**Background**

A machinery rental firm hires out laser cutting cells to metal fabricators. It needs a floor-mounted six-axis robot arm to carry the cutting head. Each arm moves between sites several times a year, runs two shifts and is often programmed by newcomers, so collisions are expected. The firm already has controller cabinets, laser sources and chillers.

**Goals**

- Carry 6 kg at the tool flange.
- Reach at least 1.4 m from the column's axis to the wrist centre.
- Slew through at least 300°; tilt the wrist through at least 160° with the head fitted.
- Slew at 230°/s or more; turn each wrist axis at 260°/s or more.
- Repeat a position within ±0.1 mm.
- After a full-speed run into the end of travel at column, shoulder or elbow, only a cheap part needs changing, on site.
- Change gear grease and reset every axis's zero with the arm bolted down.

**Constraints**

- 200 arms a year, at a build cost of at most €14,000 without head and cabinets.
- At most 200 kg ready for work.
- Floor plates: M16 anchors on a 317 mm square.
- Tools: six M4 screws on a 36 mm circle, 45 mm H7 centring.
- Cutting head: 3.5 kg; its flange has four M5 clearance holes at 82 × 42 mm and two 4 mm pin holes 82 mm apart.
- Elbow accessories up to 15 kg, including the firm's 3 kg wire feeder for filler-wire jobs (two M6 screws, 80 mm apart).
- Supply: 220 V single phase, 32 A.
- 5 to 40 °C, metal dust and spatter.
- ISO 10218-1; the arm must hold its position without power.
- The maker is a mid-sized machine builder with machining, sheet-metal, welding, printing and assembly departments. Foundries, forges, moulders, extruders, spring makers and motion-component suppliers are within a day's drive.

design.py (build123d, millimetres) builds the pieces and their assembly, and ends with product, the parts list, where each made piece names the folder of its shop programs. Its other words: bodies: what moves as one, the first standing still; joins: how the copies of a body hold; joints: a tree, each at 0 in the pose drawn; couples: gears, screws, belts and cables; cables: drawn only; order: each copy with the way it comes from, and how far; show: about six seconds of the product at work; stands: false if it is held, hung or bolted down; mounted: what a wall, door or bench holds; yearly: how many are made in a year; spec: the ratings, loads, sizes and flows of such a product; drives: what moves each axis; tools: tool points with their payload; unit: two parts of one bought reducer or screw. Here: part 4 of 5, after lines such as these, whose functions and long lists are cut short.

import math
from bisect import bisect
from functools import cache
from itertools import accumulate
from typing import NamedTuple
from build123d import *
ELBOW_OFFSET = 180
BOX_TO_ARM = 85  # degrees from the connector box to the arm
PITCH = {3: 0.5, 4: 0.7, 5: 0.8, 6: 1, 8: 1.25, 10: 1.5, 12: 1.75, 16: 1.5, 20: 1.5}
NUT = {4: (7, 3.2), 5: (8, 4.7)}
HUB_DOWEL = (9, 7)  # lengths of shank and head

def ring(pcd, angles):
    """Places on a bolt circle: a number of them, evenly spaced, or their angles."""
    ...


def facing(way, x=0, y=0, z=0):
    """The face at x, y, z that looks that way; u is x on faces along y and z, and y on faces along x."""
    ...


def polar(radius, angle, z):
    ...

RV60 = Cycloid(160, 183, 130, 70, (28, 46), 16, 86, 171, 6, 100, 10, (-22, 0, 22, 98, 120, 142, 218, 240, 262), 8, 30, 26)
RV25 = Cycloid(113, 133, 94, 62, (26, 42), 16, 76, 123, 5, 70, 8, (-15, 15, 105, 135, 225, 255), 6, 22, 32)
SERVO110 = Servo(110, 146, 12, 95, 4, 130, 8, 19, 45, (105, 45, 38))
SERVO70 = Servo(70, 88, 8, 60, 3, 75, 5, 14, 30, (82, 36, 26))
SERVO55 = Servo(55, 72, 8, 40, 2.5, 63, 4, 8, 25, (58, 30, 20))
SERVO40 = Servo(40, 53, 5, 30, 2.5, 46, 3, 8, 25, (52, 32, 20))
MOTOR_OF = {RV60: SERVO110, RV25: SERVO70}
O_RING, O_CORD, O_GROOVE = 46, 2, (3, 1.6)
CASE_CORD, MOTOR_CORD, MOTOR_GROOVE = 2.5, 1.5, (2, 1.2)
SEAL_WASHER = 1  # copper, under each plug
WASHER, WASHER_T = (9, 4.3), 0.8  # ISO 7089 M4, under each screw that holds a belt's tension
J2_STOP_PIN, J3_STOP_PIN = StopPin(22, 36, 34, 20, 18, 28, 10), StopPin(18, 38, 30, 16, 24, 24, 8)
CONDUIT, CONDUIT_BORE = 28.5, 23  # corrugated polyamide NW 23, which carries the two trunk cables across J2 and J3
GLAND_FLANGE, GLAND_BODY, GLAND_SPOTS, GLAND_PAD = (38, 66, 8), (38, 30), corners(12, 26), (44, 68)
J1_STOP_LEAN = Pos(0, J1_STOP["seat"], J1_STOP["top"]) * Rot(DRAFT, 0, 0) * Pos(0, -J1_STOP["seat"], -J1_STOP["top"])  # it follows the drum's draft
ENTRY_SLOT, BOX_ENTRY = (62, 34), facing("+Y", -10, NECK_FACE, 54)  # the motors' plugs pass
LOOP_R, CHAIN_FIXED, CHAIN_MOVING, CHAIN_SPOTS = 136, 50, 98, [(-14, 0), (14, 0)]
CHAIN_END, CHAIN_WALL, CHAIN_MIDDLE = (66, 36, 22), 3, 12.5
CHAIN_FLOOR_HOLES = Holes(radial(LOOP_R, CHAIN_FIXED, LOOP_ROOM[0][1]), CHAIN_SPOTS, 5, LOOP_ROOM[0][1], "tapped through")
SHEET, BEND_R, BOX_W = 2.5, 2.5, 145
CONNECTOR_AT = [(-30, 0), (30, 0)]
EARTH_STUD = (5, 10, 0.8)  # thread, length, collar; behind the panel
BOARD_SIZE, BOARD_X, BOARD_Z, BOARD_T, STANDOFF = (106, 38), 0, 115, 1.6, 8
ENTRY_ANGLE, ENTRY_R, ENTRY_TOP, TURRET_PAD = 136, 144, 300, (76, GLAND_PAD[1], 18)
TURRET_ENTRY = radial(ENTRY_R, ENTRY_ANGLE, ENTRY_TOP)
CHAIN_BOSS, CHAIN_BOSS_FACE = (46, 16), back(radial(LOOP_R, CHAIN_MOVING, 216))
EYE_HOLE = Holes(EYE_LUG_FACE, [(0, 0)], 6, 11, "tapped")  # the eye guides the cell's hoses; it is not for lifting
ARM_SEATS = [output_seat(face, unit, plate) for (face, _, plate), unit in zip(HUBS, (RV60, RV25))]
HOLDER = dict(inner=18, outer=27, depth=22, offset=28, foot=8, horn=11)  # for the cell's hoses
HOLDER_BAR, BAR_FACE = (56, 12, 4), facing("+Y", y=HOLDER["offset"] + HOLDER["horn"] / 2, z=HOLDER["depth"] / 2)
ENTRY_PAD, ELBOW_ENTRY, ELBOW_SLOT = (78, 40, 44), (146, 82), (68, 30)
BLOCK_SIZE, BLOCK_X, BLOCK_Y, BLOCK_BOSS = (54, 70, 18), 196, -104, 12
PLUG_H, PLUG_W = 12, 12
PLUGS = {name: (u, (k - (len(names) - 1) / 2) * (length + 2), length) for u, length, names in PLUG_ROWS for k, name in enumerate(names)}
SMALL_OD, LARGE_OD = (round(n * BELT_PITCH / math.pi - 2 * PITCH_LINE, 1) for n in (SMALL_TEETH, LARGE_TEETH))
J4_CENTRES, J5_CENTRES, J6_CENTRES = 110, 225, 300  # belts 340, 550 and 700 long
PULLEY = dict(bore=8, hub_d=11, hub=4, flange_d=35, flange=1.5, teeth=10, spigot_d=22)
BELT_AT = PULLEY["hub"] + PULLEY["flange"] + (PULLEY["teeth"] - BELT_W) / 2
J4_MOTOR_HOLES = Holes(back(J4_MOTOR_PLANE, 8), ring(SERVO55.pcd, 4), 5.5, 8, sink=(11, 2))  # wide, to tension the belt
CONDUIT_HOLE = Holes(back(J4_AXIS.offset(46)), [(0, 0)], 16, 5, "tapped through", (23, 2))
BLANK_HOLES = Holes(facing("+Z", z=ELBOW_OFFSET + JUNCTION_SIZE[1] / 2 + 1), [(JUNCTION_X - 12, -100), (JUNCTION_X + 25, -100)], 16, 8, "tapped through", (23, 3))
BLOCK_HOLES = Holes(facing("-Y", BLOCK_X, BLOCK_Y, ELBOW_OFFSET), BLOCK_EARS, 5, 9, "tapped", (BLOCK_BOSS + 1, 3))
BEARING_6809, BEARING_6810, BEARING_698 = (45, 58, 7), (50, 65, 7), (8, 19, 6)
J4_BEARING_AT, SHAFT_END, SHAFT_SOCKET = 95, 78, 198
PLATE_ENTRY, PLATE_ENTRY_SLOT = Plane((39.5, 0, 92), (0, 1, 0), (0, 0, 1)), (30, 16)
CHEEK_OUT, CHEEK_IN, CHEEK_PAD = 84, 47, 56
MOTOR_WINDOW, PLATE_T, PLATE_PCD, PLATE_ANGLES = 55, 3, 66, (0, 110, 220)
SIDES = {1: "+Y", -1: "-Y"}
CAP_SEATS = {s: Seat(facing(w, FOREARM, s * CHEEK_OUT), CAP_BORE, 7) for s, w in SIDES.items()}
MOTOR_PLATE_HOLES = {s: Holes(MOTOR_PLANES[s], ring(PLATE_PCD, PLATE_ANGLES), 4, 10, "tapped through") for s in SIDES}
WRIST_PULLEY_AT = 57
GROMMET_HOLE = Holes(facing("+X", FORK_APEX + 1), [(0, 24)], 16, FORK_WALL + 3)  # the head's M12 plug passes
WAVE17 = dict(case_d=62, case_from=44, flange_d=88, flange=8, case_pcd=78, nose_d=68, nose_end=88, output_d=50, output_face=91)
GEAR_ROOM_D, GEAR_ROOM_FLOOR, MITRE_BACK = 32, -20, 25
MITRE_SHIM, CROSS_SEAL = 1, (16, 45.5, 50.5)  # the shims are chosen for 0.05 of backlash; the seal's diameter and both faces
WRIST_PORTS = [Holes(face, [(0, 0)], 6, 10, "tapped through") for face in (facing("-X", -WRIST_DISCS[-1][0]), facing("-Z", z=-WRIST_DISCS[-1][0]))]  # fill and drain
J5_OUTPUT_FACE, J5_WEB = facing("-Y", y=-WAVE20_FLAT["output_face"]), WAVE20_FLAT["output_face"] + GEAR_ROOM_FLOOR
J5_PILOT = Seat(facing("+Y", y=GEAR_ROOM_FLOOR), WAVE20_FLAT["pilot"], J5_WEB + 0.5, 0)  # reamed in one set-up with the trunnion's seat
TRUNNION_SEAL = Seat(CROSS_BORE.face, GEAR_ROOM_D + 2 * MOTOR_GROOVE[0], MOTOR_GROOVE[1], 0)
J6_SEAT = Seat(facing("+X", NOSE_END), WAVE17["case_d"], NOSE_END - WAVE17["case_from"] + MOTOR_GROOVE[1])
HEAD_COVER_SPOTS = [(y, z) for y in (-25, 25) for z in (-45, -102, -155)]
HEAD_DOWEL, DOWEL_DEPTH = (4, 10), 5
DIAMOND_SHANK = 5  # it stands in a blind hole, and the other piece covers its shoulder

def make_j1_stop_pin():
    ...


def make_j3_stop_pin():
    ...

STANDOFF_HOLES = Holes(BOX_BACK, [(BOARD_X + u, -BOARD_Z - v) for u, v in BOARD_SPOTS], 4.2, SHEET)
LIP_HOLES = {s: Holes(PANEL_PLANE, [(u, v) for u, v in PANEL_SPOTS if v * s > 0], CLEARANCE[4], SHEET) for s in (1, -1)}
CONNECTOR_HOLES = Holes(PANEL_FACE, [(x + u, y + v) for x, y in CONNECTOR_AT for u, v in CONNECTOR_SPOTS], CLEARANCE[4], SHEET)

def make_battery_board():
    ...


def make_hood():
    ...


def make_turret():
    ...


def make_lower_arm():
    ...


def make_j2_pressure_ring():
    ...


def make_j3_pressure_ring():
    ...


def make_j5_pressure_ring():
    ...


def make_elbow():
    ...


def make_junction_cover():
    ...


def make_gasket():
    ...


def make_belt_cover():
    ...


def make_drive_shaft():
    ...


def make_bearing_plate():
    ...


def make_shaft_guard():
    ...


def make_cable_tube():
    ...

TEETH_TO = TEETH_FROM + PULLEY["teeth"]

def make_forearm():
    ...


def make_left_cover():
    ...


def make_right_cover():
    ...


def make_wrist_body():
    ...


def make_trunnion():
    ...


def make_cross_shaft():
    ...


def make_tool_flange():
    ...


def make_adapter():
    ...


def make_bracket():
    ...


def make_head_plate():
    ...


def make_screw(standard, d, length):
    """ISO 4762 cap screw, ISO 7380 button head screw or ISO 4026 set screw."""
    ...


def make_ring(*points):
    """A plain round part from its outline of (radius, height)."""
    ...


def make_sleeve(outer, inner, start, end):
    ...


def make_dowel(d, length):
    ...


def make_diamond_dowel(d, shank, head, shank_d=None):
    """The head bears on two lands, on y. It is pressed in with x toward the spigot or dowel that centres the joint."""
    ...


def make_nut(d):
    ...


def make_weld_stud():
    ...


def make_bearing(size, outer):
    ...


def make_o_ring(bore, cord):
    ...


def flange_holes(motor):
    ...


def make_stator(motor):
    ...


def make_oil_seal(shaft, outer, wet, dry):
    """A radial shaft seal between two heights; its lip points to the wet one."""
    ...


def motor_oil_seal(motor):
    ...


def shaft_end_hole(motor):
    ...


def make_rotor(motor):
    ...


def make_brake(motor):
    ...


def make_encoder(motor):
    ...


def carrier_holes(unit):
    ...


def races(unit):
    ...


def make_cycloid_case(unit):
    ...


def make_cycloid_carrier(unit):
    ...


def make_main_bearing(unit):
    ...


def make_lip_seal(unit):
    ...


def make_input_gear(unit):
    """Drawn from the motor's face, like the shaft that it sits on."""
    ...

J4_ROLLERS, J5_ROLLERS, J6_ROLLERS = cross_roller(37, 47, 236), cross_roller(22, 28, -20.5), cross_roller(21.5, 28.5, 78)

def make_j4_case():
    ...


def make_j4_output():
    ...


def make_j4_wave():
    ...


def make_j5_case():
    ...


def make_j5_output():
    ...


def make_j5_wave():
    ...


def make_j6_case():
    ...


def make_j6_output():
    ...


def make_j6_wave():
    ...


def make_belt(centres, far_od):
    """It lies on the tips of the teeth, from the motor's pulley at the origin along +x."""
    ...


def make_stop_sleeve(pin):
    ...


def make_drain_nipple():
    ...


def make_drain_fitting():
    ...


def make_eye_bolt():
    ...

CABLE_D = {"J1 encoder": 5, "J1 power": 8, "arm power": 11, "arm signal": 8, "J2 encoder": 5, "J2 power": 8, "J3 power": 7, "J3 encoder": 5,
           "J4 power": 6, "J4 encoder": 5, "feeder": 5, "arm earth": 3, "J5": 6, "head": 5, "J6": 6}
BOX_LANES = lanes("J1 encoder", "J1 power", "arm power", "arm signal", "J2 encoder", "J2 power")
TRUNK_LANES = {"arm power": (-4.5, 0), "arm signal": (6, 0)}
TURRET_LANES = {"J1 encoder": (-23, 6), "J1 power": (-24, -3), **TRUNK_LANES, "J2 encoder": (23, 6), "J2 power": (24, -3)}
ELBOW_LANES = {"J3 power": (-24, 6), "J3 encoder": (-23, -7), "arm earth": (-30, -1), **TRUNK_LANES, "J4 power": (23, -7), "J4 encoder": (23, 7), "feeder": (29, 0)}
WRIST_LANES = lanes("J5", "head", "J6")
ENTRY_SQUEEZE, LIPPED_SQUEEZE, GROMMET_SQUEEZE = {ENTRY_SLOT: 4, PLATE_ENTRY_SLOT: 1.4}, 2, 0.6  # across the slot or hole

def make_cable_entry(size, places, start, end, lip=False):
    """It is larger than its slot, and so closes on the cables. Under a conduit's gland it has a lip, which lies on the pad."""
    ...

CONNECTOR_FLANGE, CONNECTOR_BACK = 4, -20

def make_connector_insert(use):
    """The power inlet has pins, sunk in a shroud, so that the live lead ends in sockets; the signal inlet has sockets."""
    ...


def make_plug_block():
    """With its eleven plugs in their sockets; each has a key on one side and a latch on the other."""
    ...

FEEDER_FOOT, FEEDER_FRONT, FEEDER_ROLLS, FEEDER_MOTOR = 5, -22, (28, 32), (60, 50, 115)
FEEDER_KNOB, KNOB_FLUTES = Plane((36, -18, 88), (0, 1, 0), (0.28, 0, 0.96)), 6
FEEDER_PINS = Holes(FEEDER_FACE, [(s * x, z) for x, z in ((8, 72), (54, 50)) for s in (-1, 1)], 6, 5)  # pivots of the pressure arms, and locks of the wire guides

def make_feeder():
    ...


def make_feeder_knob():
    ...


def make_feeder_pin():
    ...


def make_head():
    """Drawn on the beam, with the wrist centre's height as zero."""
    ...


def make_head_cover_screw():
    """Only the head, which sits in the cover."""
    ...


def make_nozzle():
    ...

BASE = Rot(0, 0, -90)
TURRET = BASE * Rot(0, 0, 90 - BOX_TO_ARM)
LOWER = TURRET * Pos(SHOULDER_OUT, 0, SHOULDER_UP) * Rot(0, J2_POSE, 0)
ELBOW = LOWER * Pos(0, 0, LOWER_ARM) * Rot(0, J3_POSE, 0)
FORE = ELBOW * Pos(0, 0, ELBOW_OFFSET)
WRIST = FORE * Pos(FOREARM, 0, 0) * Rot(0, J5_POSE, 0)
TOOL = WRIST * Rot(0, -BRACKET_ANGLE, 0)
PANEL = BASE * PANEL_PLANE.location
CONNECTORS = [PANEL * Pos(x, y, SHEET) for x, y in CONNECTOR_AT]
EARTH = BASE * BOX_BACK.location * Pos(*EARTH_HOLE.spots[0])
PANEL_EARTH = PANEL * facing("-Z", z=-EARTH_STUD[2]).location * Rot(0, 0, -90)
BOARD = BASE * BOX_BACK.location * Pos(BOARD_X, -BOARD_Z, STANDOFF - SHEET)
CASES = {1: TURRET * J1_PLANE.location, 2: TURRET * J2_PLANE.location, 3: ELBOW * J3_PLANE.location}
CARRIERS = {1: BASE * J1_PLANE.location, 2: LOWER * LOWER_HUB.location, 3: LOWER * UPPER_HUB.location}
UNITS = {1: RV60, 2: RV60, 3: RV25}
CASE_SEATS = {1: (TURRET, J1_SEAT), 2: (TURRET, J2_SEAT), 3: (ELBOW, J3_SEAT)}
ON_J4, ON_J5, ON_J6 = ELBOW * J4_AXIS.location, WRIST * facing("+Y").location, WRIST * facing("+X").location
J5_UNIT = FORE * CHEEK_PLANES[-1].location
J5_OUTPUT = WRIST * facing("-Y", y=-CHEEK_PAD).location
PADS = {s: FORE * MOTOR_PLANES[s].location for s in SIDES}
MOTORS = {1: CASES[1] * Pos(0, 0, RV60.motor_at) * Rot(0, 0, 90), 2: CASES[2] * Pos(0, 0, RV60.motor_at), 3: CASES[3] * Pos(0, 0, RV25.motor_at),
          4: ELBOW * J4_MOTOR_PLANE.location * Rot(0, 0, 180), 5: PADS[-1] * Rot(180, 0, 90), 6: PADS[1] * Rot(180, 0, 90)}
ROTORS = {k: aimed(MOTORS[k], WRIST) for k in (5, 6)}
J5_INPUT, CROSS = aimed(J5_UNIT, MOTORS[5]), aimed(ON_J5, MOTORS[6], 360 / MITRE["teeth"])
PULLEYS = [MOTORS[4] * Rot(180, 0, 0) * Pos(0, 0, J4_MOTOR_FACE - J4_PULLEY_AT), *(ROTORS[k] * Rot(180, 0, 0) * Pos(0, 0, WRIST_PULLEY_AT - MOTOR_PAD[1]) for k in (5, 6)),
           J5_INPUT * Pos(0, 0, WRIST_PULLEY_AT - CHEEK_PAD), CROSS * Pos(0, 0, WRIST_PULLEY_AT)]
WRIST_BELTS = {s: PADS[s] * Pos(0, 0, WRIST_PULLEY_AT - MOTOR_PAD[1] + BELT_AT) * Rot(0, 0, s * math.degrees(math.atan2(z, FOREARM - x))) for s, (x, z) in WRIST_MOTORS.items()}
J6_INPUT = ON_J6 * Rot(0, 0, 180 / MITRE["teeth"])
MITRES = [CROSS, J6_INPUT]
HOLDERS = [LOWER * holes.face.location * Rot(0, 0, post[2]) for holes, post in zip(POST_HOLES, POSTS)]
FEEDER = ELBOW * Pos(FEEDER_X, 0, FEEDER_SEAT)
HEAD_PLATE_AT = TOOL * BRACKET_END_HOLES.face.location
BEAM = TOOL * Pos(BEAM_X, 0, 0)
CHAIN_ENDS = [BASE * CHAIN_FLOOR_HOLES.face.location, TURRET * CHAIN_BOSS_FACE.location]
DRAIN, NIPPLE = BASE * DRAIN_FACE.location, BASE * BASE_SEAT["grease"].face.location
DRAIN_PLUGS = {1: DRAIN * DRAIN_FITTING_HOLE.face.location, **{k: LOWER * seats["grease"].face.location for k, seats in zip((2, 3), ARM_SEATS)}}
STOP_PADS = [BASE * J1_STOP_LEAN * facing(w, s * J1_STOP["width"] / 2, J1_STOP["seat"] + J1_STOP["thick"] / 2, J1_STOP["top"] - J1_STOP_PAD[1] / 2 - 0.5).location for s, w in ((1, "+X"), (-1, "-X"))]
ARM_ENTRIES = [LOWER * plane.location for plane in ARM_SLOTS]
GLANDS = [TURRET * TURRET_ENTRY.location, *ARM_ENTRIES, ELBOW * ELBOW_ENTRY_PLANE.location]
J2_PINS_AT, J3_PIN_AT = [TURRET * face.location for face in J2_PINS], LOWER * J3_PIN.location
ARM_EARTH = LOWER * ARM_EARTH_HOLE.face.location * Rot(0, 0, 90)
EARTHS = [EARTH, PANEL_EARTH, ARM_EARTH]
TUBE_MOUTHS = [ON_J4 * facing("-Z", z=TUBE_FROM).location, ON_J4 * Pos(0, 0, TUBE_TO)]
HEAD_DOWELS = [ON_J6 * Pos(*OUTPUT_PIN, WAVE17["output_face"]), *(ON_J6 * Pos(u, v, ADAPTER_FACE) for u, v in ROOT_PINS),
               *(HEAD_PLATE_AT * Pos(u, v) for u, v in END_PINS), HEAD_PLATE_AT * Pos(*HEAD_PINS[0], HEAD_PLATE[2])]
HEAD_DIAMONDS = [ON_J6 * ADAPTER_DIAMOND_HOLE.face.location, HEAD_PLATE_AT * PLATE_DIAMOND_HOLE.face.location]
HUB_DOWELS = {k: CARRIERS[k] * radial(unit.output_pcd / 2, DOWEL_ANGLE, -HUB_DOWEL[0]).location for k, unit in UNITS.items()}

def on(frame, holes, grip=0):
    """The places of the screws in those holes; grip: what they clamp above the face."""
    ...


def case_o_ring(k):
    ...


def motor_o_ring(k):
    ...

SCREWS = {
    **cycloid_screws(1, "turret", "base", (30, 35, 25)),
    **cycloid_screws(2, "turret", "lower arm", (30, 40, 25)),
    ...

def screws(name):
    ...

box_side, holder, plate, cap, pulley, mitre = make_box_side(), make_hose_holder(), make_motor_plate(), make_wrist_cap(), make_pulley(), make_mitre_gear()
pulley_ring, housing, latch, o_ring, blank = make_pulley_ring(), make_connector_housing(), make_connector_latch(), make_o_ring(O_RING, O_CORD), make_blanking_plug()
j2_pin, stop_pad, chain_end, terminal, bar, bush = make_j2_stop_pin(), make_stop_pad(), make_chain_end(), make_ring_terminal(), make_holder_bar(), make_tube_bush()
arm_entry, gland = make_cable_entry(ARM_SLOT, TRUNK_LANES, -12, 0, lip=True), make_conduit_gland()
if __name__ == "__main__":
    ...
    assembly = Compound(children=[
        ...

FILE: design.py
        CONNECTORS[0] * make_connector_insert("signal"),  # Connector insert-1
        CONNECTORS[1] * make_connector_insert("power"),  # Power pin insert-1
        *[place * Rot(0, 0, a) * latch for place in CONNECTORS for a in (0, 180)],  # Connector latch
        *[place * make_sleeve(4.2, 3, 0, STANDOFF) for place in on(BASE, STANDOFF_HOLES, -SHEET)],  # Standoff
        *[place * make_nut(4) for place in on(PANEL, CONNECTOR_HOLES, -SHEET - NUT[4][1])],  # Connector nut
        *[place * make_nut(4) for holes in LIP_HOLES.values() for place in on(BASE, holes, -SHEET - NUT[4][1])],  # Panel nut
        *[place * make_sleeve(10, 5.3, 0, 1) for place in EARTHS],  # Earth washer
        *[place * Pos(0, 0, 1) * terminal for place in EARTHS],  # Earth terminal
        PANEL_EARTH * Pos(0, 0, -EARTH_STUD[2]) * make_weld_stud(),  # Earth stud-1
        PANEL_EARTH * Pos(0, 0, 2) * make_nut(EARTH_STUD[0]),  # Earth nut-1
        BASE * BOX_ENTRY.location * make_cable_entry(ENTRY_SLOT, BOX_LANES, -5, 7),  # Box cable entry-1
        BOARD * make_battery_board(),  # Battery board-1
        BASE * J1_STOP_LEAN * make_j1_stop_pin(),  # J1 stop pin-1
        *[place * stop_pad for place in STOP_PADS],  # J1 stop pad
        NIPPLE * make_drain_nipple(),  # Drain nipple-1
        DRAIN * make_drain_fitting(),  # Drain fitting-1
        *[place * chain_end for place in CHAIN_ENDS],  # Chain end
        *[place * j2_pin for place in J2_PINS_AT],  # J2 stop pin
        *[place * make_stop_sleeve(J2_STOP_PIN) for place in J2_PINS_AT],  # J2 stop sleeve
        J3_PIN_AT * make_j3_stop_pin(),  # J3 stop pin-1
        J3_PIN_AT * make_stop_sleeve(J3_STOP_PIN),  # J3 stop sleeve-1
        *[place * gland for place in GLANDS],  # Conduit gland
        TURRET * make_turret(),  # Turret-1
        TURRET * make_hood(),  # Hood-1
        on(TURRET, EYE_HOLE)[0] * make_eye_bolt(),  # Eye bolt-1
        GLANDS[0] * make_cable_entry(ENTRY_SLOT, TURRET_LANES, -18, 0, lip=True),  # Turret cable entry-1
        LOWER * make_lower_arm(),  # Lower arm-1
        *[place * holder for place in HOLDERS],  # Hose holder
        *[place * BAR_FACE.location * bar for place in HOLDERS],  # Holder bar
        LOWER * ARM_SEATS[0]["holes"].face.location * make_j2_pressure_ring(),  # J2 pressure ring-1
        LOWER * ARM_SEATS[1]["holes"].face.location * make_j3_pressure_ring(),  # J3 pressure ring-1
        *[place * Pos(0, 0, HOLDER["foot"]) * make_sleeve(12, 6.4, 0, 1.6) for place in HOLDERS],  # Holder washer
        *[place * arm_entry for place in ARM_ENTRIES],  # Arm cable entry
        ELBOW * make_elbow(),  # Elbow housing-1
        ELBOW * make_junction_cover(),  # Junction cover-1
        ELBOW * make_gasket(),  # Junction gasket-1
        ELBOW * make_belt_cover(),  # Belt cover-1
        ELBOW * BLOCK_HOLES.face.location * make_plug_block(),  # Plug block-1
        GLANDS[3] * make_cable_entry(ELBOW_SLOT, ELBOW_LANES, -14, 0, lip=True),  # Elbow cable entry-1

        *[place * blank for place in on(ELBOW, BLANK_HOLES) + on(ELBOW, CONDUIT_HOLE)],  # Blanking plug
        FORE * make_forearm(),  # Forearm-1
        on(FORE, GROMMET_HOLE)[0] * make_sleeve(GROMMET_HOLE.d + GROMMET_SQUEEZE, 5.2, -GROMMET_HOLE.depth, 1),  # Grommet-1
        FORE * make_left_cover(),  # Left forearm cover-1
        FORE * make_right_cover(),  # Right forearm cover-1
        *[FORE * CAP_SEATS[s].face.location * cap for s in SIDES],  # Wrist cap
        WRIST * make_wrist_body(),  # Wrist body-1
        *[place * make_screw("ISO4026", 6, 6) for holes in WRIST_PORTS for place in on(WRIST, holes, -0.3)],  # Wrist grease plug
        *[WRIST * face.location * Pos(0, 0, -MOTOR_GROOVE[1] / 2) * make_o_ring(GEAR_ROOM_D, MOTOR_CORD) for face in (J5_OUTPUT_FACE, TRUNNION_SEAL.face)],  # Wrist O-ring
        ON_J6 * Pos(0, 0, WAVE17["case_from"] - MOTOR_GROOVE[1] / 2) * make_o_ring(J6_SEAT.d - 2 * MOTOR_CORD, MOTOR_CORD),  # J6 case O-ring-1
        WRIST * J5_PILOT.face.location * make_j5_pressure_ring(),  # J5 pressure ring-1

        CASES[1] * make_cycloid_case(RV60),  # J1 reducer case-1
        CARRIERS[1] * make_cycloid_carrier(RV60),  # J1 reducer carrier-1
        *[CASES[1] * Pos(0, 0, z) * make_main_bearing(RV60) for z, _ in races(RV60)],  # J1 main bearing
        CASES[1] * make_lip_seal(RV60),  # J1 lip seal-1
        MOTORS[1] * make_input_gear(RV60),  # J1 input gear-1
        CASES[2] * make_cycloid_case(RV60),  # J2 reducer case-1
        CARRIERS[2] * make_cycloid_carrier(RV60),  # J2 reducer carrier-1
        *[CASES[2] * Pos(0, 0, z) * make_main_bearing(RV60) for z, _ in races(RV60)],  # J2 main bearing
        CASES[2] * make_lip_seal(RV60),  # J2 lip seal-1
        MOTORS[2] * make_input_gear(RV60),  # J2 input gear-1
        CASES[3] * make_cycloid_case(RV25),  # J3 reducer case-1
        CARRIERS[3] * make_cycloid_carrier(RV25),  # J3 reducer carrier-1
        *[CASES[3] * Pos(0, 0, z) * make_main_bearing(RV25) for z, _ in races(RV25)],  # J3 main bearing
        CASES[3] * make_lip_seal(RV25),  # J3 lip seal-1
        MOTORS[3] * make_input_gear(RV25),  # J3 input gear-1
        *[CARRIERS[k] * Pos(0, 0, -O_GROOVE[1] / 2) * o_ring for k in CARRIERS],  # O-ring
        *[case_o_ring(k) for k in (1, 2)],  # Large case O-ring
        case_o_ring(3),  # Small case O-ring-1
        *[motor_o_ring(k) for k in (1, 2)],  # Large motor O-ring
        motor_o_ring(3),  # Small motor O-ring-1
        *[place * make_sleeve(10, 6.2, 0, SEAL_WASHER) for link, seat in CASE_SEATS.values() for place in on(link, seat["grease_ports"])],  # Grease plug washer
        *[place * make_sleeve(12, 8.2, 0, SEAL_WASHER) for place in DRAIN_PLUGS.values()],  # Drain plug washer
        *[HUB_DOWELS[k] * make_diamond_dowel(RV60.dowel, *HUB_DOWEL) for k in (1, 2)],  # Large dowel
        HUB_DOWELS[3] * make_diamond_dowel(RV25.dowel, *HUB_DOWEL),  # Small dowel-1

        *[MOTORS[k] * make_stator(SERVO110) for k in (1, 2)],  # Main motor stator
        *[MOTORS[k] * make_rotor(SERVO110) for k in (1, 2)],  # Main motor rotor
        *[MOTORS[k] * make_brake(SERVO110) for k in (1, 2)],  # Main motor brake
        *[MOTORS[k] * make_encoder(SERVO110) for k in (1, 2)],  # Main motor encoder
        *[MOTORS[k] * motor_oil_seal(SERVO110) for k in (1, 2)],  # Main motor oil seal
        MOTORS[3] * make_stator(SERVO70),  # J3 motor stator-1
        MOTORS[3] * make_rotor(SERVO70),  # J3 motor rotor-1
        MOTORS[3] * make_brake(SERVO70),  # J3 motor brake-1
        MOTORS[3] * make_encoder(SERVO70),  # J3 motor encoder-1
        MOTORS[3] * motor_oil_seal(SERVO70),  # J3 motor oil seal-1
        MOTORS[4] * make_stator(SERVO55),  # J4 motor stator-1
        MOTORS[4] * make_rotor(SERVO55),  # J4 motor rotor-1
        MOTORS[4] * make_brake(SERVO55),  # J4 motor brake-1
        MOTORS[4] * make_encoder(SERVO55),  # J4 motor encoder-1
        *[MOTORS[k] * make_stator(SERVO40) for k in (5, 6)],  # Wrist motor stator
        *[ROTORS[k] * make_rotor(SERVO40) for k in (5, 6)],  # Wrist motor rotor
        *[MOTORS[k] * make_brake(SERVO40) for k in (5, 6)],  # Wrist motor brake
        *[MOTORS[k] * make_encoder(SERVO40) for k in (5, 6)],  # Wrist motor encoder
        *[PADS[s] * plate for s in (-1, 1)],  # Motor plate
        *[place * make_sleeve(*WASHER, 0, WASHER_T) for place in on(ELBOW, J4_MOTOR_HOLES) + on(FORE, MOTOR_PLATE_HOLES[-1], PLATE_T) + on(FORE, MOTOR_PLATE_HOLES[1], PLATE_T)],  # Washer
        *[place * pulley for place in PULLEYS],  # Pulley
        *[place * Pos(0, 0, TEETH_TO) * pulley_ring for place in PULLEYS],  # Pulley ring
        PULLEYS[0] * Pos(0, 0, BELT_AT) * make_belt(J4_CENTRES, LARGE_OD),  # J4 belt-1
        WRIST_BELTS[-1] * make_belt(J5_CENTRES, SMALL_OD),  # J5 belt-1
        WRIST_BELTS[1] * make_belt(J6_CENTRES, SMALL_OD),  # J6 belt-1

        ON_J4 * make_j4_case(),  # J4 circular spline-1
        ON_J4 * make_ring(*J4_ROLLERS),  # J4 crossed rollers-1
        ON_J4 * make_j4_output(),  # J4 flexspline-1
        ON_J4 * make_j4_wave(),  # J4 wave generator-1
        ON_J4 * make_drive_shaft(),  # J4 drive shaft-1
        ON_J4 * make_bearing_plate(),  # Bearing plate-1
        ON_J4 * PLATE_ENTRY.location * make_cable_entry(PLATE_ENTRY_SLOT, WRIST_LANES, 0, 11),  # Plate cable entry-1
        ON_J4 * Pos(0, 0, J4_BEARING_AT) * make_bearing(BEARING_6809, False),  # J4 bearing inner-1
        ON_J4 * Pos(0, 0, J4_BEARING_AT) * make_bearing(BEARING_6809, True),  # J4 bearing outer-1
        ON_J4 * make_cable_tube(),  # Cable tube-1
        *[place * bush for place in TUBE_MOUTHS],  # Tube bush
        ON_J4 * make_shaft_guard(),  # Shaft guard-1
        J5_UNIT * make_j5_case(),  # J5 circular spline-1
        J5_UNIT * make_ring(*J5_ROLLERS),  # J5 crossed rollers-1
        J5_OUTPUT * make_j5_output(),  # J5 flexspline-1
        J5_INPUT * make_j5_wave(),  # J5 wave generator-1
        ON_J5 * make_trunnion(),  # Trunnion-1
        ON_J5 * Pos(0, 0, CHEEK_PAD - BEARING_6810[2]) * make_bearing(BEARING_6810, False),  # J5 bearing inner-1
        ON_J5 * Pos(0, 0, CHEEK_PAD - BEARING_6810[2]) * make_bearing(BEARING_6810, True),  # J5 bearing outer-1
        CROSS * make_cross_shaft(),  # Cross shaft-1
        *[ON_J5 * Pos(0, 0, z) * make_bearing(BEARING_698, False) for z in (MITRE_BACK, WRIST_PULLEY_AT - BEARING_698[2])],  # Cross bearing inner
        *[ON_J5 * Pos(0, 0, z) * make_bearing(BEARING_698, True) for z in (MITRE_BACK, WRIST_PULLEY_AT - BEARING_698[2])],  # Cross bearing outer
        *[place * mitre for place in MITRES],  # Mitre gear
        *[place * make_sleeve(11, 8.05, MITRE_BACK - MITRE_SHIM, MITRE_BACK) for place in MITRES],  # Mitre shim
        ON_J5 * make_oil_seal(PULLEY["bore"], *CROSS_SEAL),  # Cross shaft seal-1
        ON_J6 * make_j6_case(),  # J6 circular spline-1
        ON_J6 * make_ring(*J6_ROLLERS),  # J6 crossed rollers-1
        ON_J6 * make_j6_output(),  # J6 flexspline-1
        J6_INPUT * make_j6_wave(),  # J6 wave generator-1

        ON_J6 * make_tool_flange(),  # Tool flange-1
        ON_J6 * make_adapter(),  # Adapter disc-1
        TOOL * make_bracket(),  # Head bracket-1
        HEAD_PLATE_AT * make_head_plate(),  # Head plate-1
        BEAM * make_head(),  # Cutting head-1
        BEAM * make_nozzle(),  # Nozzle-1
        *[BEAM * facing("+X", 0, y, z).location * make_head_cover_screw() for y, z in HEAD_COVER_SPOTS],  # Head cover screw
        *[place * Pos(0, 0, -DOWEL_DEPTH) * make_dowel(*HEAD_DOWEL) for place in HEAD_DOWELS],  # Head dowel
        *[place * Pos(0, 0, -DOWEL_DEPTH) * make_diamond_dowel(HEAD_DOWEL[0], DOWEL_DEPTH, HEAD_DOWEL[1] - DOWEL_DEPTH, DIAMOND_SHANK) for place in HEAD_DIAMONDS],  # Head diamond dowel
        FEEDER * make_feeder(),  # Wire feeder-1
        *[FEEDER * facing("-Y", s * FEEDER_ROLLS[0], 0, FEEDER_ROLLS[1]).location * make_sleeve(35, 15, -FEEDER_FRONT - 4, -FEEDER_FRONT + 3) for s in (-1, 1)],  # Feed roller
        *[FEEDER * Pos(0, FEEDER_KNOB.origin.Y) * Rot(0, 0, a) * Pos(0, -FEEDER_KNOB.origin.Y) * FEEDER_KNOB.location * make_feeder_knob() for a in (0, 180)],  # Feeder knob
        *[place * make_feeder_pin() for place in on(FEEDER, FEEDER_PINS)],  # Feeder pin

        *screws("J1 case screw"),  # J1 case screw
        *screws("J1 output screw"),  # J1 output screw
        *screws("J1 motor screw"),  # J1 motor screw
        *screws("J1 draw screw"),  # J1 draw screw
        *screws("J1 grease plug"),  # J1 grease plug
        *screws("J1 drain plug"),  # J1 drain plug
        *screws("J2 case screw"),  # J2 case screw
        *screws("J2 output screw"),  # J2 output screw
        *screws("J2 motor screw"),  # J2 motor screw
        *screws("J2 draw screw"),  # J2 draw screw
        *screws("J2 grease plug"),  # J2 grease plug
        *screws("J2 drain plug"),  # J2 drain plug
        *screws("J3 case screw"),  # J3 case screw
        *screws("J3 output screw"),  # J3 output screw
        *screws("J3 motor screw"),  # J3 motor screw
        *screws("J3 draw screw"),  # J3 draw screw
        *screws("J3 grease plug"),  # J3 grease plug
        *screws("J3 drain plug"),  # J3 drain plug
        *screws("Box screw"),  # Box screw
        *screws("Earth screw"),  # Earth screw
        *screws("Arm earth screw"),  # Arm earth screw
        *screws("J1 stop screw"),  # J1 stop screw
        *screws("Fixed chain screw"),  # Fixed chain screw
        *screws("Moving chain screw"),  # Moving chain screw
        *screws("Panel screw"),  # Panel screw
        *screws("Connector screw"),  # Connector screw
        *screws("Board screw"),  # Board screw
        *screws("Turret gland screw"),  # Turret gland screw
        *screws("Arm gland screw"),  # Arm gland screw
        *screws("Elbow gland screw"),  # Elbow gland screw
        *screws("Hood screw"),  # Hood screw
        *screws("Holder screw"),  # Holder screw
        *screws("J4 case screw"),  # J4 case screw
        *screws("J4 output screw"),  # J4 output screw
        *screws("J4 motor screw"),  # J4 motor screw
        *screws("J4 shaft set screw"),  # J4 shaft set screw
        *screws("Bearing plate screw"),  # Bearing plate screw
        *screws("Belt cover screw"),  # Belt cover screw
        *screws("Plug block screw"),  # Plug block screw
        *screws("Rear skirt screw"),  # Rear skirt screw
        *screws("Lower skirt screw"),  # Lower skirt screw
        *screws("Feeder screw"),  # Feeder screw
        *screws("J5 motor screw"),  # J5 motor screw
        *screws("J6 motor screw"),  # J6 motor screw
        *screws("J5 plate screw"),  # J5 plate screw
        *screws("J6 plate screw"),  # J6 plate screw
        *screws("Right cover screw"),  # Right cover screw
        *screws("Left cover screw"),  # Left cover screw
        *screws("J5 case screw"),  # J5 case screw
        *screws("J5 output screw"),  # J5 output screw
        *screws("Trunnion screw"),  # Trunnion screw
        *screws("J6 case screw"),  # J6 case screw
        *screws("Flange screw"),  # Flange screw
        *screws("Adapter screw"),  # Adapter screw
        *screws("Bracket screw"),  # Bracket screw
        *screws("Head plate screw"),  # Head plate screw
        *screws("Head screw"),  # Head screw
        *screws("Pulley set screw"),  # Pulley set screw
        *screws("Gear set screw"),  # Gear set screw
    ])


# ================================================================ Product
def at(frame, *point):
    return [round(v, 3) for v in (frame * Pos(*point)).position]


def way(frame, *direction):
    return [round(v, 5) for v in ((frame * Pos(*(direction or (0, 0, 1)))).position - frame.position).normalized()]


def copies(name, count=None):
    return [f"{name}-{k + 1}" for k in range(count or len(SCREWS[name][4]))]


def threads(*groups):
    return [{"male": False, "d": h.d, "pitch": PITCH[h.d], "from": at(h.face.location, u, v, 0), "to": at(h.face.location, u, v, -h.depth)} for h in groups for u, v in h.spots]


def stud(d, length):
    return [{"male": True, "d": d, "pitch": PITCH[d], "from": [0, 0, 0], "to": [0, 0, -length]}]


def made(folder, material, finish):
    return {"folder": folder, "material": material, "finish": finish}


def bought(name, grams, finish="steel", material="steel", **more):
    return {"bought": name, "grams": grams, "finish": finish, "material": material, **more}


RED, BLACK, MOTOR_BLACK = "#a3121a paint", "#2b2b2b paint", "#262626 paint"
IRON, CAST_ALUMINIUM, ALUMINIUM, SHEET_STEEL = "ductile iron", "aluminium A356", "aluminium 6061-T6", "steel DC01"
STOP_PINS = {2: J2_STOP_PIN, 3: J3_STOP_PIN}
RATIOS = {1: 102.17, 2: 161, 3: 107.66, 4: 80, 5: 100, 6: 80}
MOTOR_NAMES = {1: ("Main motor", 1), 2: ("Main motor", 2), 3: ("J3 motor", 1), 4: ("J4 motor", 1), 5: ("Wrist motor", 1), 6: ("Wrist motor", 2)}


def motor_pieces(name, motor, rating, grams):
    sealed = motor in MOTOR_OF.values()
    unit = f"AC servo motor {motor.frame} frame {rating}, 24 V brake, multi-turn absolute encoder with input for the thermal protector" + ", oil seal" * sealed
    return {f"{name} stator": bought(unit, grams[0], MOTOR_BLACK, **({"threads": threads(flange_holes(motor))} if motor is SERVO55 else {})),
            f"{name} rotor": bought(unit, grams[1], **({"threads": threads(shaft_end_hole(motor))} if motor.shaft > 8 else {})),
            f"{name} brake": bought(unit, grams[2], MOTOR_BLACK), f"{name} encoder": bought(unit, grams[3], MOTOR_BLACK, "aluminium"),
            **({f"{name} oil seal": bought(unit, 4, "black rubber", "rubber NBR")} if sealed else {})}


def cycloid_pieces(k, size, grams):
    unit = f"cycloidal reducer {size}-{RATIOS[k]}"
    return {f"J{k} reducer case": bought(unit, grams[0], RED), f"J{k} reducer carrier": bought(unit, grams[1], threads=threads(carrier_holes(UNITS[k]))),
            f"J{k} main bearing": bought(unit, grams[2]), f"J{k} lip seal": bought(unit, 20, "black rubber", "rubber NBR"), f"J{k} input gear": bought(unit, grams[3])}


def wave_pieces(k, size, grams, case={}, output={}):
    unit = f"strain wave reducer {size}, {RATIOS[k]}:1, sealed, with crossed roller bearing"
    return {f"J{k} circular spline": bought(unit, grams[0], "blackened steel", **case), f"J{k} flexspline": bought(unit, grams[1], "blackened steel", **output),
            f"J{k} crossed rollers": bought(unit, grams[2]), f"J{k} wave generator": bought(unit, grams[3])}


def motor(k, *parts):
    name, copy = MOTOR_NAMES[k]
    return [f"{name} {part}-{copy}" for part in parts or ("stator", "rotor", "brake", "encoder", *["oil seal"] * (k in UNITS))]


def fixed_motor(k):
    return [part for part in motor(k) if part not in motor(k, "rotor")]


def cycloid_case(k):
    return [f"J{k} reducer case-1", *copies(f"J{k} main bearing", 2), f"J{k} lip seal-1"]


def wave_case(k):
    return [f"J{k} circular spline-1", f"J{k} crossed rollers-1"]


def wave_unit(k):
    return [*wave_case(k), f"J{k} flexspline-1", f"J{k} wave generator-1"]


def wheel(k):
    return [f"Pulley-{k}", f"Pulley ring-{k}", f"Pulley set screw-{k}"]


def connector(k):
    return [f"Connector housing-{k}", ("Connector insert-1", "Power pin insert-1")[k - 1], f"Connector latch-{2 * k - 1}", f"Connector latch-{2 * k}"]


FEEDER_PARTS = ["Wire feeder-1", *copies("Feed roller", 2), *copies("Feeder knob", 2), *copies("Feeder pin", 4)]
HEAD_PARTS = ["Cutting head-1", "Nozzle-1", *copies("Head cover screw", len(HEAD_COVER_SPOTS))]
PLATE_WASHERS = {5: ["Washer-5", "Washer-6", "Washer-7"], 6: ["Washer-8", "Washer-9", "Washer-10"]}
BODIES = {
    "base": ["Base-1"],
    "turret": ["Turret-1", "Hood-1", "Eye bolt-1", *copies("J2 stop pin", 2), *copies("J2 stop sleeve", 2), "Chain end-2", "Turret cable entry-1", "Conduit gland-1", *copies("Large case O-ring", 2), *copies("Large motor O-ring", 2), *copies("Grease plug washer", 4),
               *cycloid_case(1), *cycloid_case(2), *fixed_motor(1), *fixed_motor(2)],
    "lower arm": ["Lower arm-1", *copies("Hose holder", 2), *copies("Holder washer", 2), *copies("Arm cable entry", 2), "J2 reducer carrier-1", "J3 reducer carrier-1", "O-ring-2", "O-ring-3", "Large dowel-2", "Small dowel-1",
                  "Drain plug washer-2", "Drain plug washer-3", *copies("Holder bar", 2), "J2 pressure ring-1", "J3 pressure ring-1", "J3 stop pin-1", "J3 stop sleeve-1", "Earth washer-3", "Earth terminal-3",
                  "Conduit gland-2", "Conduit gland-3"],
    "elbow": ["Elbow housing-1", "Junction cover-1", "Junction gasket-1", "Small case O-ring-1", "Small motor O-ring-1", "Grease plug washer-5", "Grease plug washer-6",
              "Belt cover-1", "Plug block-1", "Elbow cable entry-1", "Conduit gland-4", *copies("Blanking plug", 3), *cycloid_case(3), *fixed_motor(3), *fixed_motor(4),
              *copies("Washer", 4), "J4 belt-1", *wave_case(4), "Bearing plate-1", "Plate cable entry-1", "J4 bearing outer-1", "Shaft guard-1", *FEEDER_PARTS],
    "forearm": ["Forearm-1", "Grommet-1", "Left forearm cover-1", "Right forearm cover-1", *copies("Wrist cap", 2), "J4 flexspline-1", "Cable tube-1", *fixed_motor(5), *fixed_motor(6), *copies("Motor plate", 2),
                *PLATE_WASHERS[5], *PLATE_WASHERS[6], *copies("Tube bush", 2), "J5 belt-1", "J6 belt-1", *wave_case(5), "J5 bearing outer-1"],
    "wrist": ["Wrist body-1", "J5 flexspline-1", "Trunnion-1", "J5 bearing inner-1", *copies("Cross bearing outer", 2), *wave_case(6),
              "J5 pressure ring-1", *copies("Wrist O-ring", 2), "J6 case O-ring-1", *copies("Wrist grease plug", 2), "Cross shaft seal-1"],
    "flange": ["Tool flange-1", "J6 flexspline-1", "Adapter disc-1", "Head bracket-1", "Head plate-1", *HEAD_PARTS, *copies("Head dowel", len(HEAD_DOWELS)), *copies("Head diamond dowel", 2)],
    **{f"J{k} rotor": [*motor(k, "rotor"), f"J{k} input gear-1"] for k in (1, 2, 3)},
    **{f"J{k} rotor": [*motor(k, "rotor"), *wheel(k - 3)] for k in (4, 5, 6)},
    "J4 input": ["J4 drive shaft-1", "J4 wave generator-1", "J4 bearing inner-1"],
    "J5 input": ["J5 wave generator-1", *wheel(4)],
    "J6 cross shaft": ["Cross shaft-1", *wheel(5), "Mitre gear-1", "Mitre shim-1", "Gear set screw-1", *copies("Cross bearing inner", 2)],
    "J6 input": ["J6 wave generator-1", "Mitre gear-2", "Mitre shim-2", "Gear set screw-2"],
}
for screw_name, screw_row in SCREWS.items():
    if screw_row[3]:
        BODIES[screw_row[3]] += copies(screw_name)


def hinge(name, carrier, moves, frame, span=None, pose=0):
    return {"name": name, "type": "hinge", "on": carrier, "moves": moves, "at": at(frame, 0, 0, 0), "axis": way(frame), **({"range": [v - pose for v in span]} if span else {})}


def put(names, frame, direction=(0, 0, 1), travel=60):
    return {"put": [names] if isinstance(names, str) else names, "from": way(frame, *direction), "travel": travel}


def drive_in(name, *which, deep=15):
    """Screws go in along their own axes."""
    _, _, length, _, places = SCREWS[name]
    return put([f"{name}-{k}" for k in which] or copies(name), places[which[0] - 1 if which else 0], travel=length + deep)


def group(name, first, *steps):
    return {"group": name, "steps": [{"put": [first] if isinstance(first, str) else first}, *steps]}


DOWN = (0, 0, -1)


def main_motor(k):
    """On the bench: the input gear is drawn onto the motor's shaft, and the O-ring is laid round its pilot."""
    size, copy = ("Small", 1) if k == 3 else ("Large", k)
    return group(f"J{k} motor", motor(k), put(f"J{k} input gear-1", MOTORS[k], DOWN), drive_in(f"J{k} draw screw"), put(f"{size} motor O-ring-{copy}", MOTORS[k], DOWN, 80))


def main_drive(k):
    size, copy = ("Small", 1) if k == 3 else ("Large", k)
    return [put(f"{size} case O-ring-{copy}", CASES[k], DOWN, 120), put([*cycloid_case(k), f"J{k} reducer carrier-1"], CASES[k], DOWN, 120), drive_in(f"J{k} case screw"),
            put(f"@J{k} motor", MOTORS[k], travel=340 if k == 1 else 200), drive_in(f"J{k} motor screw", deep=240),
            put([f"Grease plug washer-{2 * k - 1}", f"Grease plug washer-{2 * k}"], MOTORS[k], travel=240), drive_in(f"J{k} grease plug", deep=240)]


def main_output(k):
    return [*[put(f"J{k} pressure ring-1", CARRIERS[k], DOWN, 130)] * (k > 1), drive_in(f"J{k} output screw"), put(f"Drain plug washer-{k}", DRAIN_PLUGS[k], travel=20), drive_in(f"J{k} drain plug")]


def belt_set(k, *wheels):
    """On the bench: the belt with its flanged pulleys."""
    frame = PULLEYS[wheels[0] - 1]
    return group(f"J{k} belt", f"J{k} belt-1", put([f"Pulley-{n}" for n in wheels], frame, DOWN, 20), put([f"Pulley ring-{n}" for n in wheels], frame, travel=20))


def fit_belt(k, *wheels):
    """Belt and pulleys go onto their shafts together, and come off so."""
    return [put(f"@J{k} belt", PULLEYS[wheels[0] - 1], travel=40), *(drive_in("Pulley set screw", n) for n in wheels)]


def wrist_motor(k):
    return group(f"J{k} motor", motor(k), put(f"Motor plate-{k - 4}", MOTORS[k], DOWN, 40), drive_in(f"J{k} motor screw", deep=110))


# The energy chain and the drain hose go in with their ends, and the cable entries and glands with the harness, before the covers close on liquid gasket; grease is filled last. Here they go in bare
ORDER = [
    main_motor(1), main_motor(2), main_motor(3),
    group("turret", "Turret-1", *main_drive(1), *main_drive(2),
          put("Turret cable entry-1", TURRET), put("Conduit gland-1", TURRET), drive_in("Turret gland screw"),
          put("Eye bolt-1", TURRET, (0, -1, 0), 30), put(copies("J2 stop pin", 2), J2_PINS_AT[0], travel=30), put(copies("J2 stop sleeve", 2), J2_PINS_AT[0], travel=30),
          put("Chain end-2", CHAIN_ENDS[1], travel=20), drive_in("Moving chain screw")),
    group("J1 stop", "J1 stop pin-1", *(put(f"J1 stop pad-{k}", place, travel=15) for k, place in enumerate(STOP_PADS, 1))),
    group("column", "Base-1", put("@J1 stop", BASE * J1_STOP_LEAN, (0, 1, 0), 30), drive_in("J1 stop screw"), put("Chain end-1", BASE, travel=230), drive_in("Fixed chain screw"),
          put("Drain nipple-1", NIPPLE, travel=210), put("Drain fitting-1", DRAIN, travel=40), put(["O-ring-1", "Large dowel-1"], BASE), put("@turret", BASE, travel=120), *main_output(1)),
    {"put": ["@column"]}, put("Hood-1", TURRET, (-1, 0, 0.3)), drive_in("Hood screw", deep=70),
    group("roof", "Box roof-1", put(["Panel nut-1", "Panel nut-2"], PANEL, DOWN, 15)),
    group("box", "Box floor-1", put(["Panel nut-3", "Panel nut-4"], PANEL, DOWN, 15), put("Box side-1", BASE, (1, 0, 0)), put("Box side-2", BASE, (-1, 0, 0)), put("@roof", BASE),
          put([*copies("Standoff", 4), "Box cable entry-1"], BASE, (0, -1, 0), 20)),
    put("@box", BASE, (0, 1, 0)), drive_in("Box screw", deep=140), put("Earth washer-1", EARTH, travel=20), put("Earth terminal-1", EARTH, travel=20), drive_in("Earth screw"),
    put("Battery board-1", BOARD, travel=150), drive_in("Board screw", deep=140),
    group("panel", "Connector panel-1", *(put(name, PANEL_EARTH, travel=20) for name in ("Earth stud-1", "Earth washer-2", "Earth terminal-2", "Earth nut-1")),
          put(connector(1), PANEL), put(connector(2), PANEL), drive_in("Connector screw", deep=40), put(copies("Connector nut", 8), PANEL, DOWN, 30)),
    put("@panel", PANEL), drive_in("Panel screw"),
    group("lower arm", "Lower arm-1", put(["O-ring-2", "O-ring-3", "Large dowel-2", "Small dowel-1", *copies("Arm cable entry", 2), "J3 stop pin-1"], CARRIERS[2], travel=80),
          put(["J3 stop sleeve-1", "Conduit gland-2", "Conduit gland-3"], CARRIERS[2], travel=30), drive_in("Arm gland screw"),
          put("Earth washer-3", ARM_EARTH, travel=20), put("Earth terminal-3", ARM_EARTH, travel=20), drive_in("Arm earth screw")),
    put("@lower arm", CARRIERS[2], DOWN, 120), *main_output(2),
    group("elbow", "Elbow housing-1", *main_drive(3), put("Elbow cable entry-1", GLANDS[3], travel=30), put("Conduit gland-4", GLANDS[3], travel=30), drive_in("Elbow gland screw"),
          put("Shaft guard-1", ON_J4, travel=150)),
    put("@elbow", CARRIERS[3], travel=120), *main_output(3),
    put(copies("Hose holder", 2), HOLDERS[0]), put(copies("Holder washer", 2), HOLDERS[0]), drive_in("Holder screw", deep=40),
    *({"put": [f"Holder bar-{k}"], "path": [[11 * c for c in way(place, 0, 1, 0)], [60 * c for c in way(place)]]} for k, place in enumerate(HOLDERS, 1)),
    belt_set(4, 1), belt_set(5, 2, 4), belt_set(6, 3, 5),
    # The outer bearing goes onto the cross shaft on the bench. A sleeve on both of its rings presses the two into the trunnion, while a tube backs the inner bearing's inner ring.
    group("cross shaft", "Cross shaft-1", put(["Cross bearing inner-2", "Cross bearing outer-2"], ON_J5, travel=30)),
    group("trunnion", "Trunnion-1", put(["J5 bearing inner-1", "J5 bearing outer-1"], ON_J5, DOWN, 40),
          put(["Cross bearing inner-1", "Cross bearing outer-1"], ON_J5, DOWN, 20), put("Cross shaft seal-1", ON_J5, travel=20),
          put("@cross shaft", ON_J5, travel=80), put("Mitre shim-1", ON_J5, DOWN, 30), put("Mitre gear-1", ON_J5, DOWN, 30), drive_in("Gear set screw", 1), put("Wrist O-ring-2", ON_J5, DOWN, 40)),
    group("J6 reducer", wave_unit(6), put("Mitre shim-2", ON_J6, DOWN, 30), put("Mitre gear-2", ON_J6, DOWN, 30), drive_in("Gear set screw", 2)),
    group("wrist", "Wrist body-1", put("Wrist O-ring-1", ON_J5, DOWN, 30), put("J6 case O-ring-1", ON_J6, travel=40), put("Wrist grease plug-1", WRIST, (-1, 0, 0), 30), put("Wrist grease plug-2", WRIST, DOWN, 30)),
    group("cable tube", "Cable tube-1", *(put(f"Tube bush-{k}", place, travel=15) for k, place in enumerate(TUBE_MOUTHS, 1))),
    group("flange", "Tool flange-1", put("Head dowel-1", ON_J6, DOWN, 15)),
    wrist_motor(5), wrist_motor(6),
    group("left cover", "Left forearm cover-1", put("Wrist cap-1", PADS[1], travel=20)), group("right cover", "Right forearm cover-1", put("Wrist cap-2", PADS[-1], travel=20)),
    group("J4 reducer", wave_unit(4), put("J4 drive shaft-1", ON_J4, DOWN, 30), drive_in("J4 shaft set screw", 1), drive_in("J4 shaft set screw", 2)),
    group("forearm", "Forearm-1", put("@cable tube", ON_J4, DOWN, 30), put("Grommet-1", ON_J4, travel=250), put("@wrist", ON_J6, travel=140),
          put(wave_unit(5), J5_UNIT), drive_in("J5 case screw"), put("J5 pressure ring-1", ON_J5, travel=100), drive_in("J5 output screw", deep=90), put("@trunnion", ON_J5, travel=80), drive_in("Trunnion screw"),
          put("@J6 reducer", ON_J6, travel=90), drive_in("J6 case screw"), put("@flange", ON_J6), drive_in("Flange screw"),
          put("@J5 motor", PADS[-1], travel=140), put(PLATE_WASHERS[5], PADS[-1], travel=40), drive_in("J5 plate screw"), *fit_belt(5, 2, 4),
          put("@J6 motor", PADS[1], travel=140), put(PLATE_WASHERS[6], PADS[1], travel=40), drive_in("J6 plate screw"), *fit_belt(6, 3, 5),
          put("@right cover", PADS[-1]), drive_in("Right cover screw"), put("@left cover", PADS[1]), drive_in("Left cover screw"),
          put("@J4 reducer", ON_J4, DOWN, 200), drive_in("J4 output screw")),
    put(motor(4), MOTORS[4], travel=60), put(copies("Washer", 4), ON_J4, DOWN, 40), drive_in("J4 motor screw"),
    put("@forearm", ON_J4, travel=200), drive_in("J4 case screw"),
    put(["J4 bearing inner-1", "J4 bearing outer-1"], ON_J4, DOWN, 40), group("bearing plate", "Bearing plate-1", put("Plate cable entry-1", ON_J4, travel=20)),
    put("@bearing plate", ON_J4, DOWN), drive_in("Bearing plate screw"), *fit_belt(4, 1),
    put("Belt cover-1", ON_J4, DOWN, 30), drive_in("Belt cover screw"), put("Blanking plug-3", ON_J4, DOWN, 20),
    put("Plug block-1", ELBOW, (0, -1, 0)), drive_in("Plug block screw"), put("Junction gasket-1", ELBOW, (0, -1, 0), 30), put("Junction cover-1", ELBOW, (0, -1, 0), 30),
    drive_in("Rear skirt screw"), drive_in("Lower skirt screw"),
    put(copies("Blanking plug", 2), ELBOW, travel=20), put(FEEDER_PARTS, ELBOW), drive_in("Feeder screw"),
    group("adapter", "Adapter disc-1", put("Head diamond dowel-1", ON_J6, DOWN, 15), put(["Head dowel-2", "Head dowel-3"], ON_J6, travel=15)),
    group("bracket", "Head bracket-1", put("@adapter", ON_J6, DOWN, 20), drive_in("Bracket screw")),
    group("head plate", "Head plate-1", put(["Head dowel-4", "Head dowel-5"], HEAD_PLATE_AT, DOWN, 15), put(["Head dowel-6", "Head diamond dowel-2"], HEAD_PLATE_AT, travel=15)),

    put("@bracket", ON_J6, travel=30), drive_in("Adapter screw"), put("@head plate", HEAD_PLATE_AT, travel=30), drive_in("Head plate screw"),
    put(HEAD_PARTS, HEAD_PLATE_AT), drive_in("Head screw"),
]


# ================================================================ Cables
def cable(d, *legs, finish="black rubber"):
    """legs: a body, its frame, and the corners of the cable's way on it. Each corner is rounded as wide as its neighbours allow."""
    bodies, points = zip(*[(body, (frame * Pos(*corner)).position) for body, frame, *stretch in legs for corner in stretch])
    runs = [b - a for a, b in zip(points, points[1:])]
    turns = [0, *(math.tan(math.radians(a.get_angle(b)) / 2) for a, b in zip(runs, runs[1:])), 0]
    radii = [run.length / max(a + b, 0.001) for run, a, b in zip(runs, turns, turns[1:])]
    through = []
    for k, (body, point) in enumerate(zip(bodies, points)):
        near = slice(max(k - 1, 0), k + 1)
        for run, side in zip(runs[near], (-1, 1)):
            spot = point + run.normalized() * (side * turns[k] * min(radii[near]))
            if not through or (spot - Vector(through[-1][1])).length > 2:
                through.append([body, [round(v, 2) for v in spot], [round(v, 4) for v in run.normalized()]])
    return {"d": d, "finish": finish, "through": through}


# The energy chain's two runs together cover CHAIN_RUN degrees, and its reverse bend rolls round the pedestal at half of J1's angle.
# It is 840 long between its ends. At the far hard stop it needs 214 degrees, so 25 mm of the upper run are left; at the near one, 125 mm of the lower.
CHAIN_RUN = 236
LOOP_HEIGHTS = (CHAIN_FLOOR_HOLES.face.origin.Z + CHAIN_MIDDLE, CHAIN_BOSS_FACE.origin.Z - CHAIN_MIDDLE)
LOOP_BEND_R, TURRET_TURN = (LOOP_HEIGHTS[1] - LOOP_HEIGHTS[0]) / 2, 90 - BOX_TO_ARM
LOOP_BEND = (CHAIN_FIXED + CHAIN_MOVING + TURRET_TURN - CHAIN_RUN) / 2 - math.degrees(CHAIN_END[1] / 2 / LOOP_R)  # where the bend starts
CONDUIT_END, CONDUIT_OUT = GLAND_FLANGE[2] + 1, GLAND_BODY[1] + 3 * CONDUIT + 2  # a conduit's end and its first corner, from the pad

# In the connector box each cable lies in a loop with 150 to spare, so that the wired panel comes off and lies beside the box: its place on the insert, and the loop's corners
BOX_LOOPS = {
    "arm power": [(6, 1, 23), (10, 250, 130), (75, 260, 85), (10, 275, 45)],
    "J1 power": [(-11, 1, 40), (10, 260, 110), (60, 270, 105), (0, 295, 5)],
    "J2 power": [(3, -26, 40), (-10, 245, 140), (65, 240, 85), (55, 260, 35)],
    "arm signal": [(9, -24, 43), (-35, 300, 160), (-55, 285, 55), (-15, 265, 5)],
    "J1 encoder": [(4, -16, 90), (-35, 250, 130), (-75, 240, 110), (-45, 280, 65)],
    "J2 encoder": [(5, -4, 28), (-50, 260, 170), (-55, 240, 65), (-20, 235, 5)],
    "battery": [(-6, 10, 58), (-10, 285, 65), (55, 300, 65), (70, 280, 140)],
    "base earth": [(-14, -29, 45), (-80, 265, 55), (35, 250, 65), (70, 220, 80)],
    "panel earth": [(-14, 7, 23), (-5, 300, 115), (-5, 305, 120)],
}
# In the elbow each lead arches out of its plug, which leaves slack to draw it: the arch's height and the corners after it
BLOCK_WAYS = {
    "arm power": [19, (147, -177, 155), (148, -83, 151), (157, -31, 140)],
    "arm signal": [45, (160, -134, 179), (134, -46, 152), (144, -42, 87)],
    "J3 power": [8, (160, -166, 154), (152, -94, 137), (147, -29, 132)],
    "J4 power": [45, (164, -124, 152), (165, -84, 145), (176, -21, 129)],
    "J5": [34, (158, -127, 199), (146, -24, 214), (143, 21, 217)],
    "J6": [42, (150, -113, 221), (145, -68, 222), (119, 11, 218)],
    "J4 encoder": [33, (154, -122, 133), (159, -75, 133), (156, -54, 138)],
    "J3 encoder": [45, (144, -116, 162), (130, -49, 138), (117, -14, 121)],
    "feeder": [40, (164, -123, 166), (157, -79, 156), (165, -40, 130)],
    "head": [32, (148, -125, 202), (146, -56, 201), (135, 14, 216)],
    "arm earth": [31, (161, -98, 152), (148, -85, 141), (130, -50, 136)],
}


def in_chain(lane, beyond=1):
    """The corners of a way through the energy chain; beyond: those outside its two ends too."""
    r, middle, reach = LOOP_R + lane, sum(LOOP_HEIGHTS) / 2, LOOP_BEND_R / math.cos(math.pi / 8)

    def run(end, bend, steps, side):
        step = (end - bend) / steps
        level = [polar(r / math.cos(math.radians(step / 2)), end - (k + 0.5) * step, middle + side * LOOP_BEND_R) for k in range(-beyond, steps)]
        return level + [polar(r + 1.5, bend - math.degrees(u / LOOP_R), middle + side * v) for u, v in ring(2 * reach, (67.5, 22.5))]
    return [("base", BASE, *run(CHAIN_FIXED, LOOP_BEND, 3, -1)), ("turret", TURRET, *run(CHAIN_MOVING, LOOP_BEND - TURRET_TURN, 5, 1)[::-1])]


def chain_side(side):
    """A side band of the energy chain; its links and crossbars are left out"""
    u, v = side * (CHAIN_END[0] - CHAIN_WALL) / 2, CHAIN_END[1] / 2
    return cable(CHAIN_WALL, ("base", CHAIN_ENDS[0], (u, -v, CHAIN_MIDDLE)), *in_chain(u, 0), ("turret", CHAIN_ENDS[1], (u, v, CHAIN_MIDDLE)), finish="black plastic")


def above_entry(name, z):
    return tuple(TURRET_ENTRY.from_local_coords((*TURRET_LANES[name], z - ENTRY_TOP)))


def from_insert(use, name):
    """Straight out of the insert's back, and round the loop in the box."""
    (u, v, out), *loop = BOX_LOOPS[name]
    u += CONNECTOR_AT[use == "power"][0]
    return [("base", PANEL, (u, v, SHEET + CONNECTOR_BACK), (u, v, SHEET + CONNECTOR_BACK - out)), ("base", BASE, *loop)]


def from_base(name):
    """From the connector, through the cord grip and the J1 loop, into the turret's cable entry."""
    lane = BOX_LANES[name][0]
    x, z = BOX_ENTRY.origin.X + lane, BOX_ENTRY.origin.Z
    return [*from_insert(name.split()[1], name), ("base", BASE, (x, 213 + 3 * CABLE_D[name], z), (x, 213, z), (x, 198, z), (x, LOOP_R + lane + 2, z)), *in_chain(lane),
            ("turret", TURRET, above_entry(name, LOOP_HEIGHTS[1] - 2 * TURRET_LANES[name][1]), above_entry(name, ENTRY_TOP - 20))]


def from_plug(name):
    (u, v, _), (arch, *way_on) = PLUGS[name], BLOCK_WAYS[name]
    x, y, z = BLOCK_X + u, BLOCK_Y - PLUG_H, ELBOW_OFFSET + v
    return [(x, y, z), (x, y - arch, z), *way_on]


def at_entry(name, y):
    u, v = ELBOW_LANES[name]
    return ELBOW_ENTRY[0] + u, y, ELBOW_ENTRY[1] - v


def to_entry(name):
    """From the plug block, down the elbow's neck, into its cable entry."""
    return [*from_plug(name), at_entry(name, 24 - 4 * CABLE_D[name]), at_entry(name, 28)]


def from_block(name, y, *way_on):
    """The same, and out as far as y."""
    return [*to_entry(name), at_entry(name, ENTRY_PAD[2] + 4), at_entry(name, y), *way_on]


def j2_loop(lane=0):
    """The arch from the turret's gland to the arm's lower one."""
    return [("turret", GLANDS[0], *((lane, 0, z) for z in (CONDUIT_END, GLAND_BODY[1] + 1, CONDUIT_OUT))), ("turret", TURRET, (-180 - lane, 75 + lane, 808 + 2 * lane)),
            ("lower arm", GLANDS[1], (245, 15 + lane, CONDUIT_OUT - lane), (lane, 0, CONDUIT_OUT - lane), (lane, 0, GLAND_BODY[1] + 1), (lane, 0, CONDUIT_END))]


def j3_loop(lane=0):
    """The loop from the arm's upper gland, round J3, to the elbow's."""
    (x, z), y = ELBOW_ENTRY, ENTRY_PAD[2] + CONDUIT_OUT + lane
    return [("lower arm", GLANDS[2], (lane, 0, CONDUIT_END), (lane, 0, GLAND_BODY[1] + 1), (lane, 0, CONDUIT_OUT - 20), (20 + lane, -110 - lane, 195 - lane / 2)),
            ("elbow", ELBOW, (-95 - lane, y, 50 - lane), (x + lane, y, z)), ("elbow", GLANDS[3], (lane, 0, GLAND_BODY[1] + 1), (lane, 0, CONDUIT_END))]


def trunk(name, aside):
    """Through both conduits and the lower arm between them, in which it lies so far aside of its twin."""
    lane = TRUNK_LANES[name][0]
    return cable(CABLE_D[name], *from_base(name), *j2_loop(lane), ("lower arm", GLANDS[1], (lane, 0, -13), (lane, aside, -54), (80, aside, -54)),
                 ("lower arm", GLANDS[2], (-80, aside, -54), (lane, aside, -51), (lane, 0, -13)), *j3_loop(lane), ("elbow", ELBOW, *to_entry(name)[::-1]))


def arm_earth():
    """It is tied along the outside of the J3 conduit."""
    return cable(CABLE_D["arm earth"], ("elbow", ELBOW, *from_block("arm earth", 123, (82, 146, 60), (-95, 142, 68))),
                 ("lower arm", GLANDS[2], (-26, -94, 195), (-10, 21, 68)), ("lower arm", ARM_EARTH, (32, 0, 30), (32, 0, 3.6), (16, 0, 3.6)), finish="green plastic")


BUNDLE = {"J5": (-2, -3.3), "head": (3, 0), "J6": (-2, 3.3)}  # in the tube the three lie in a triangle, 13 across
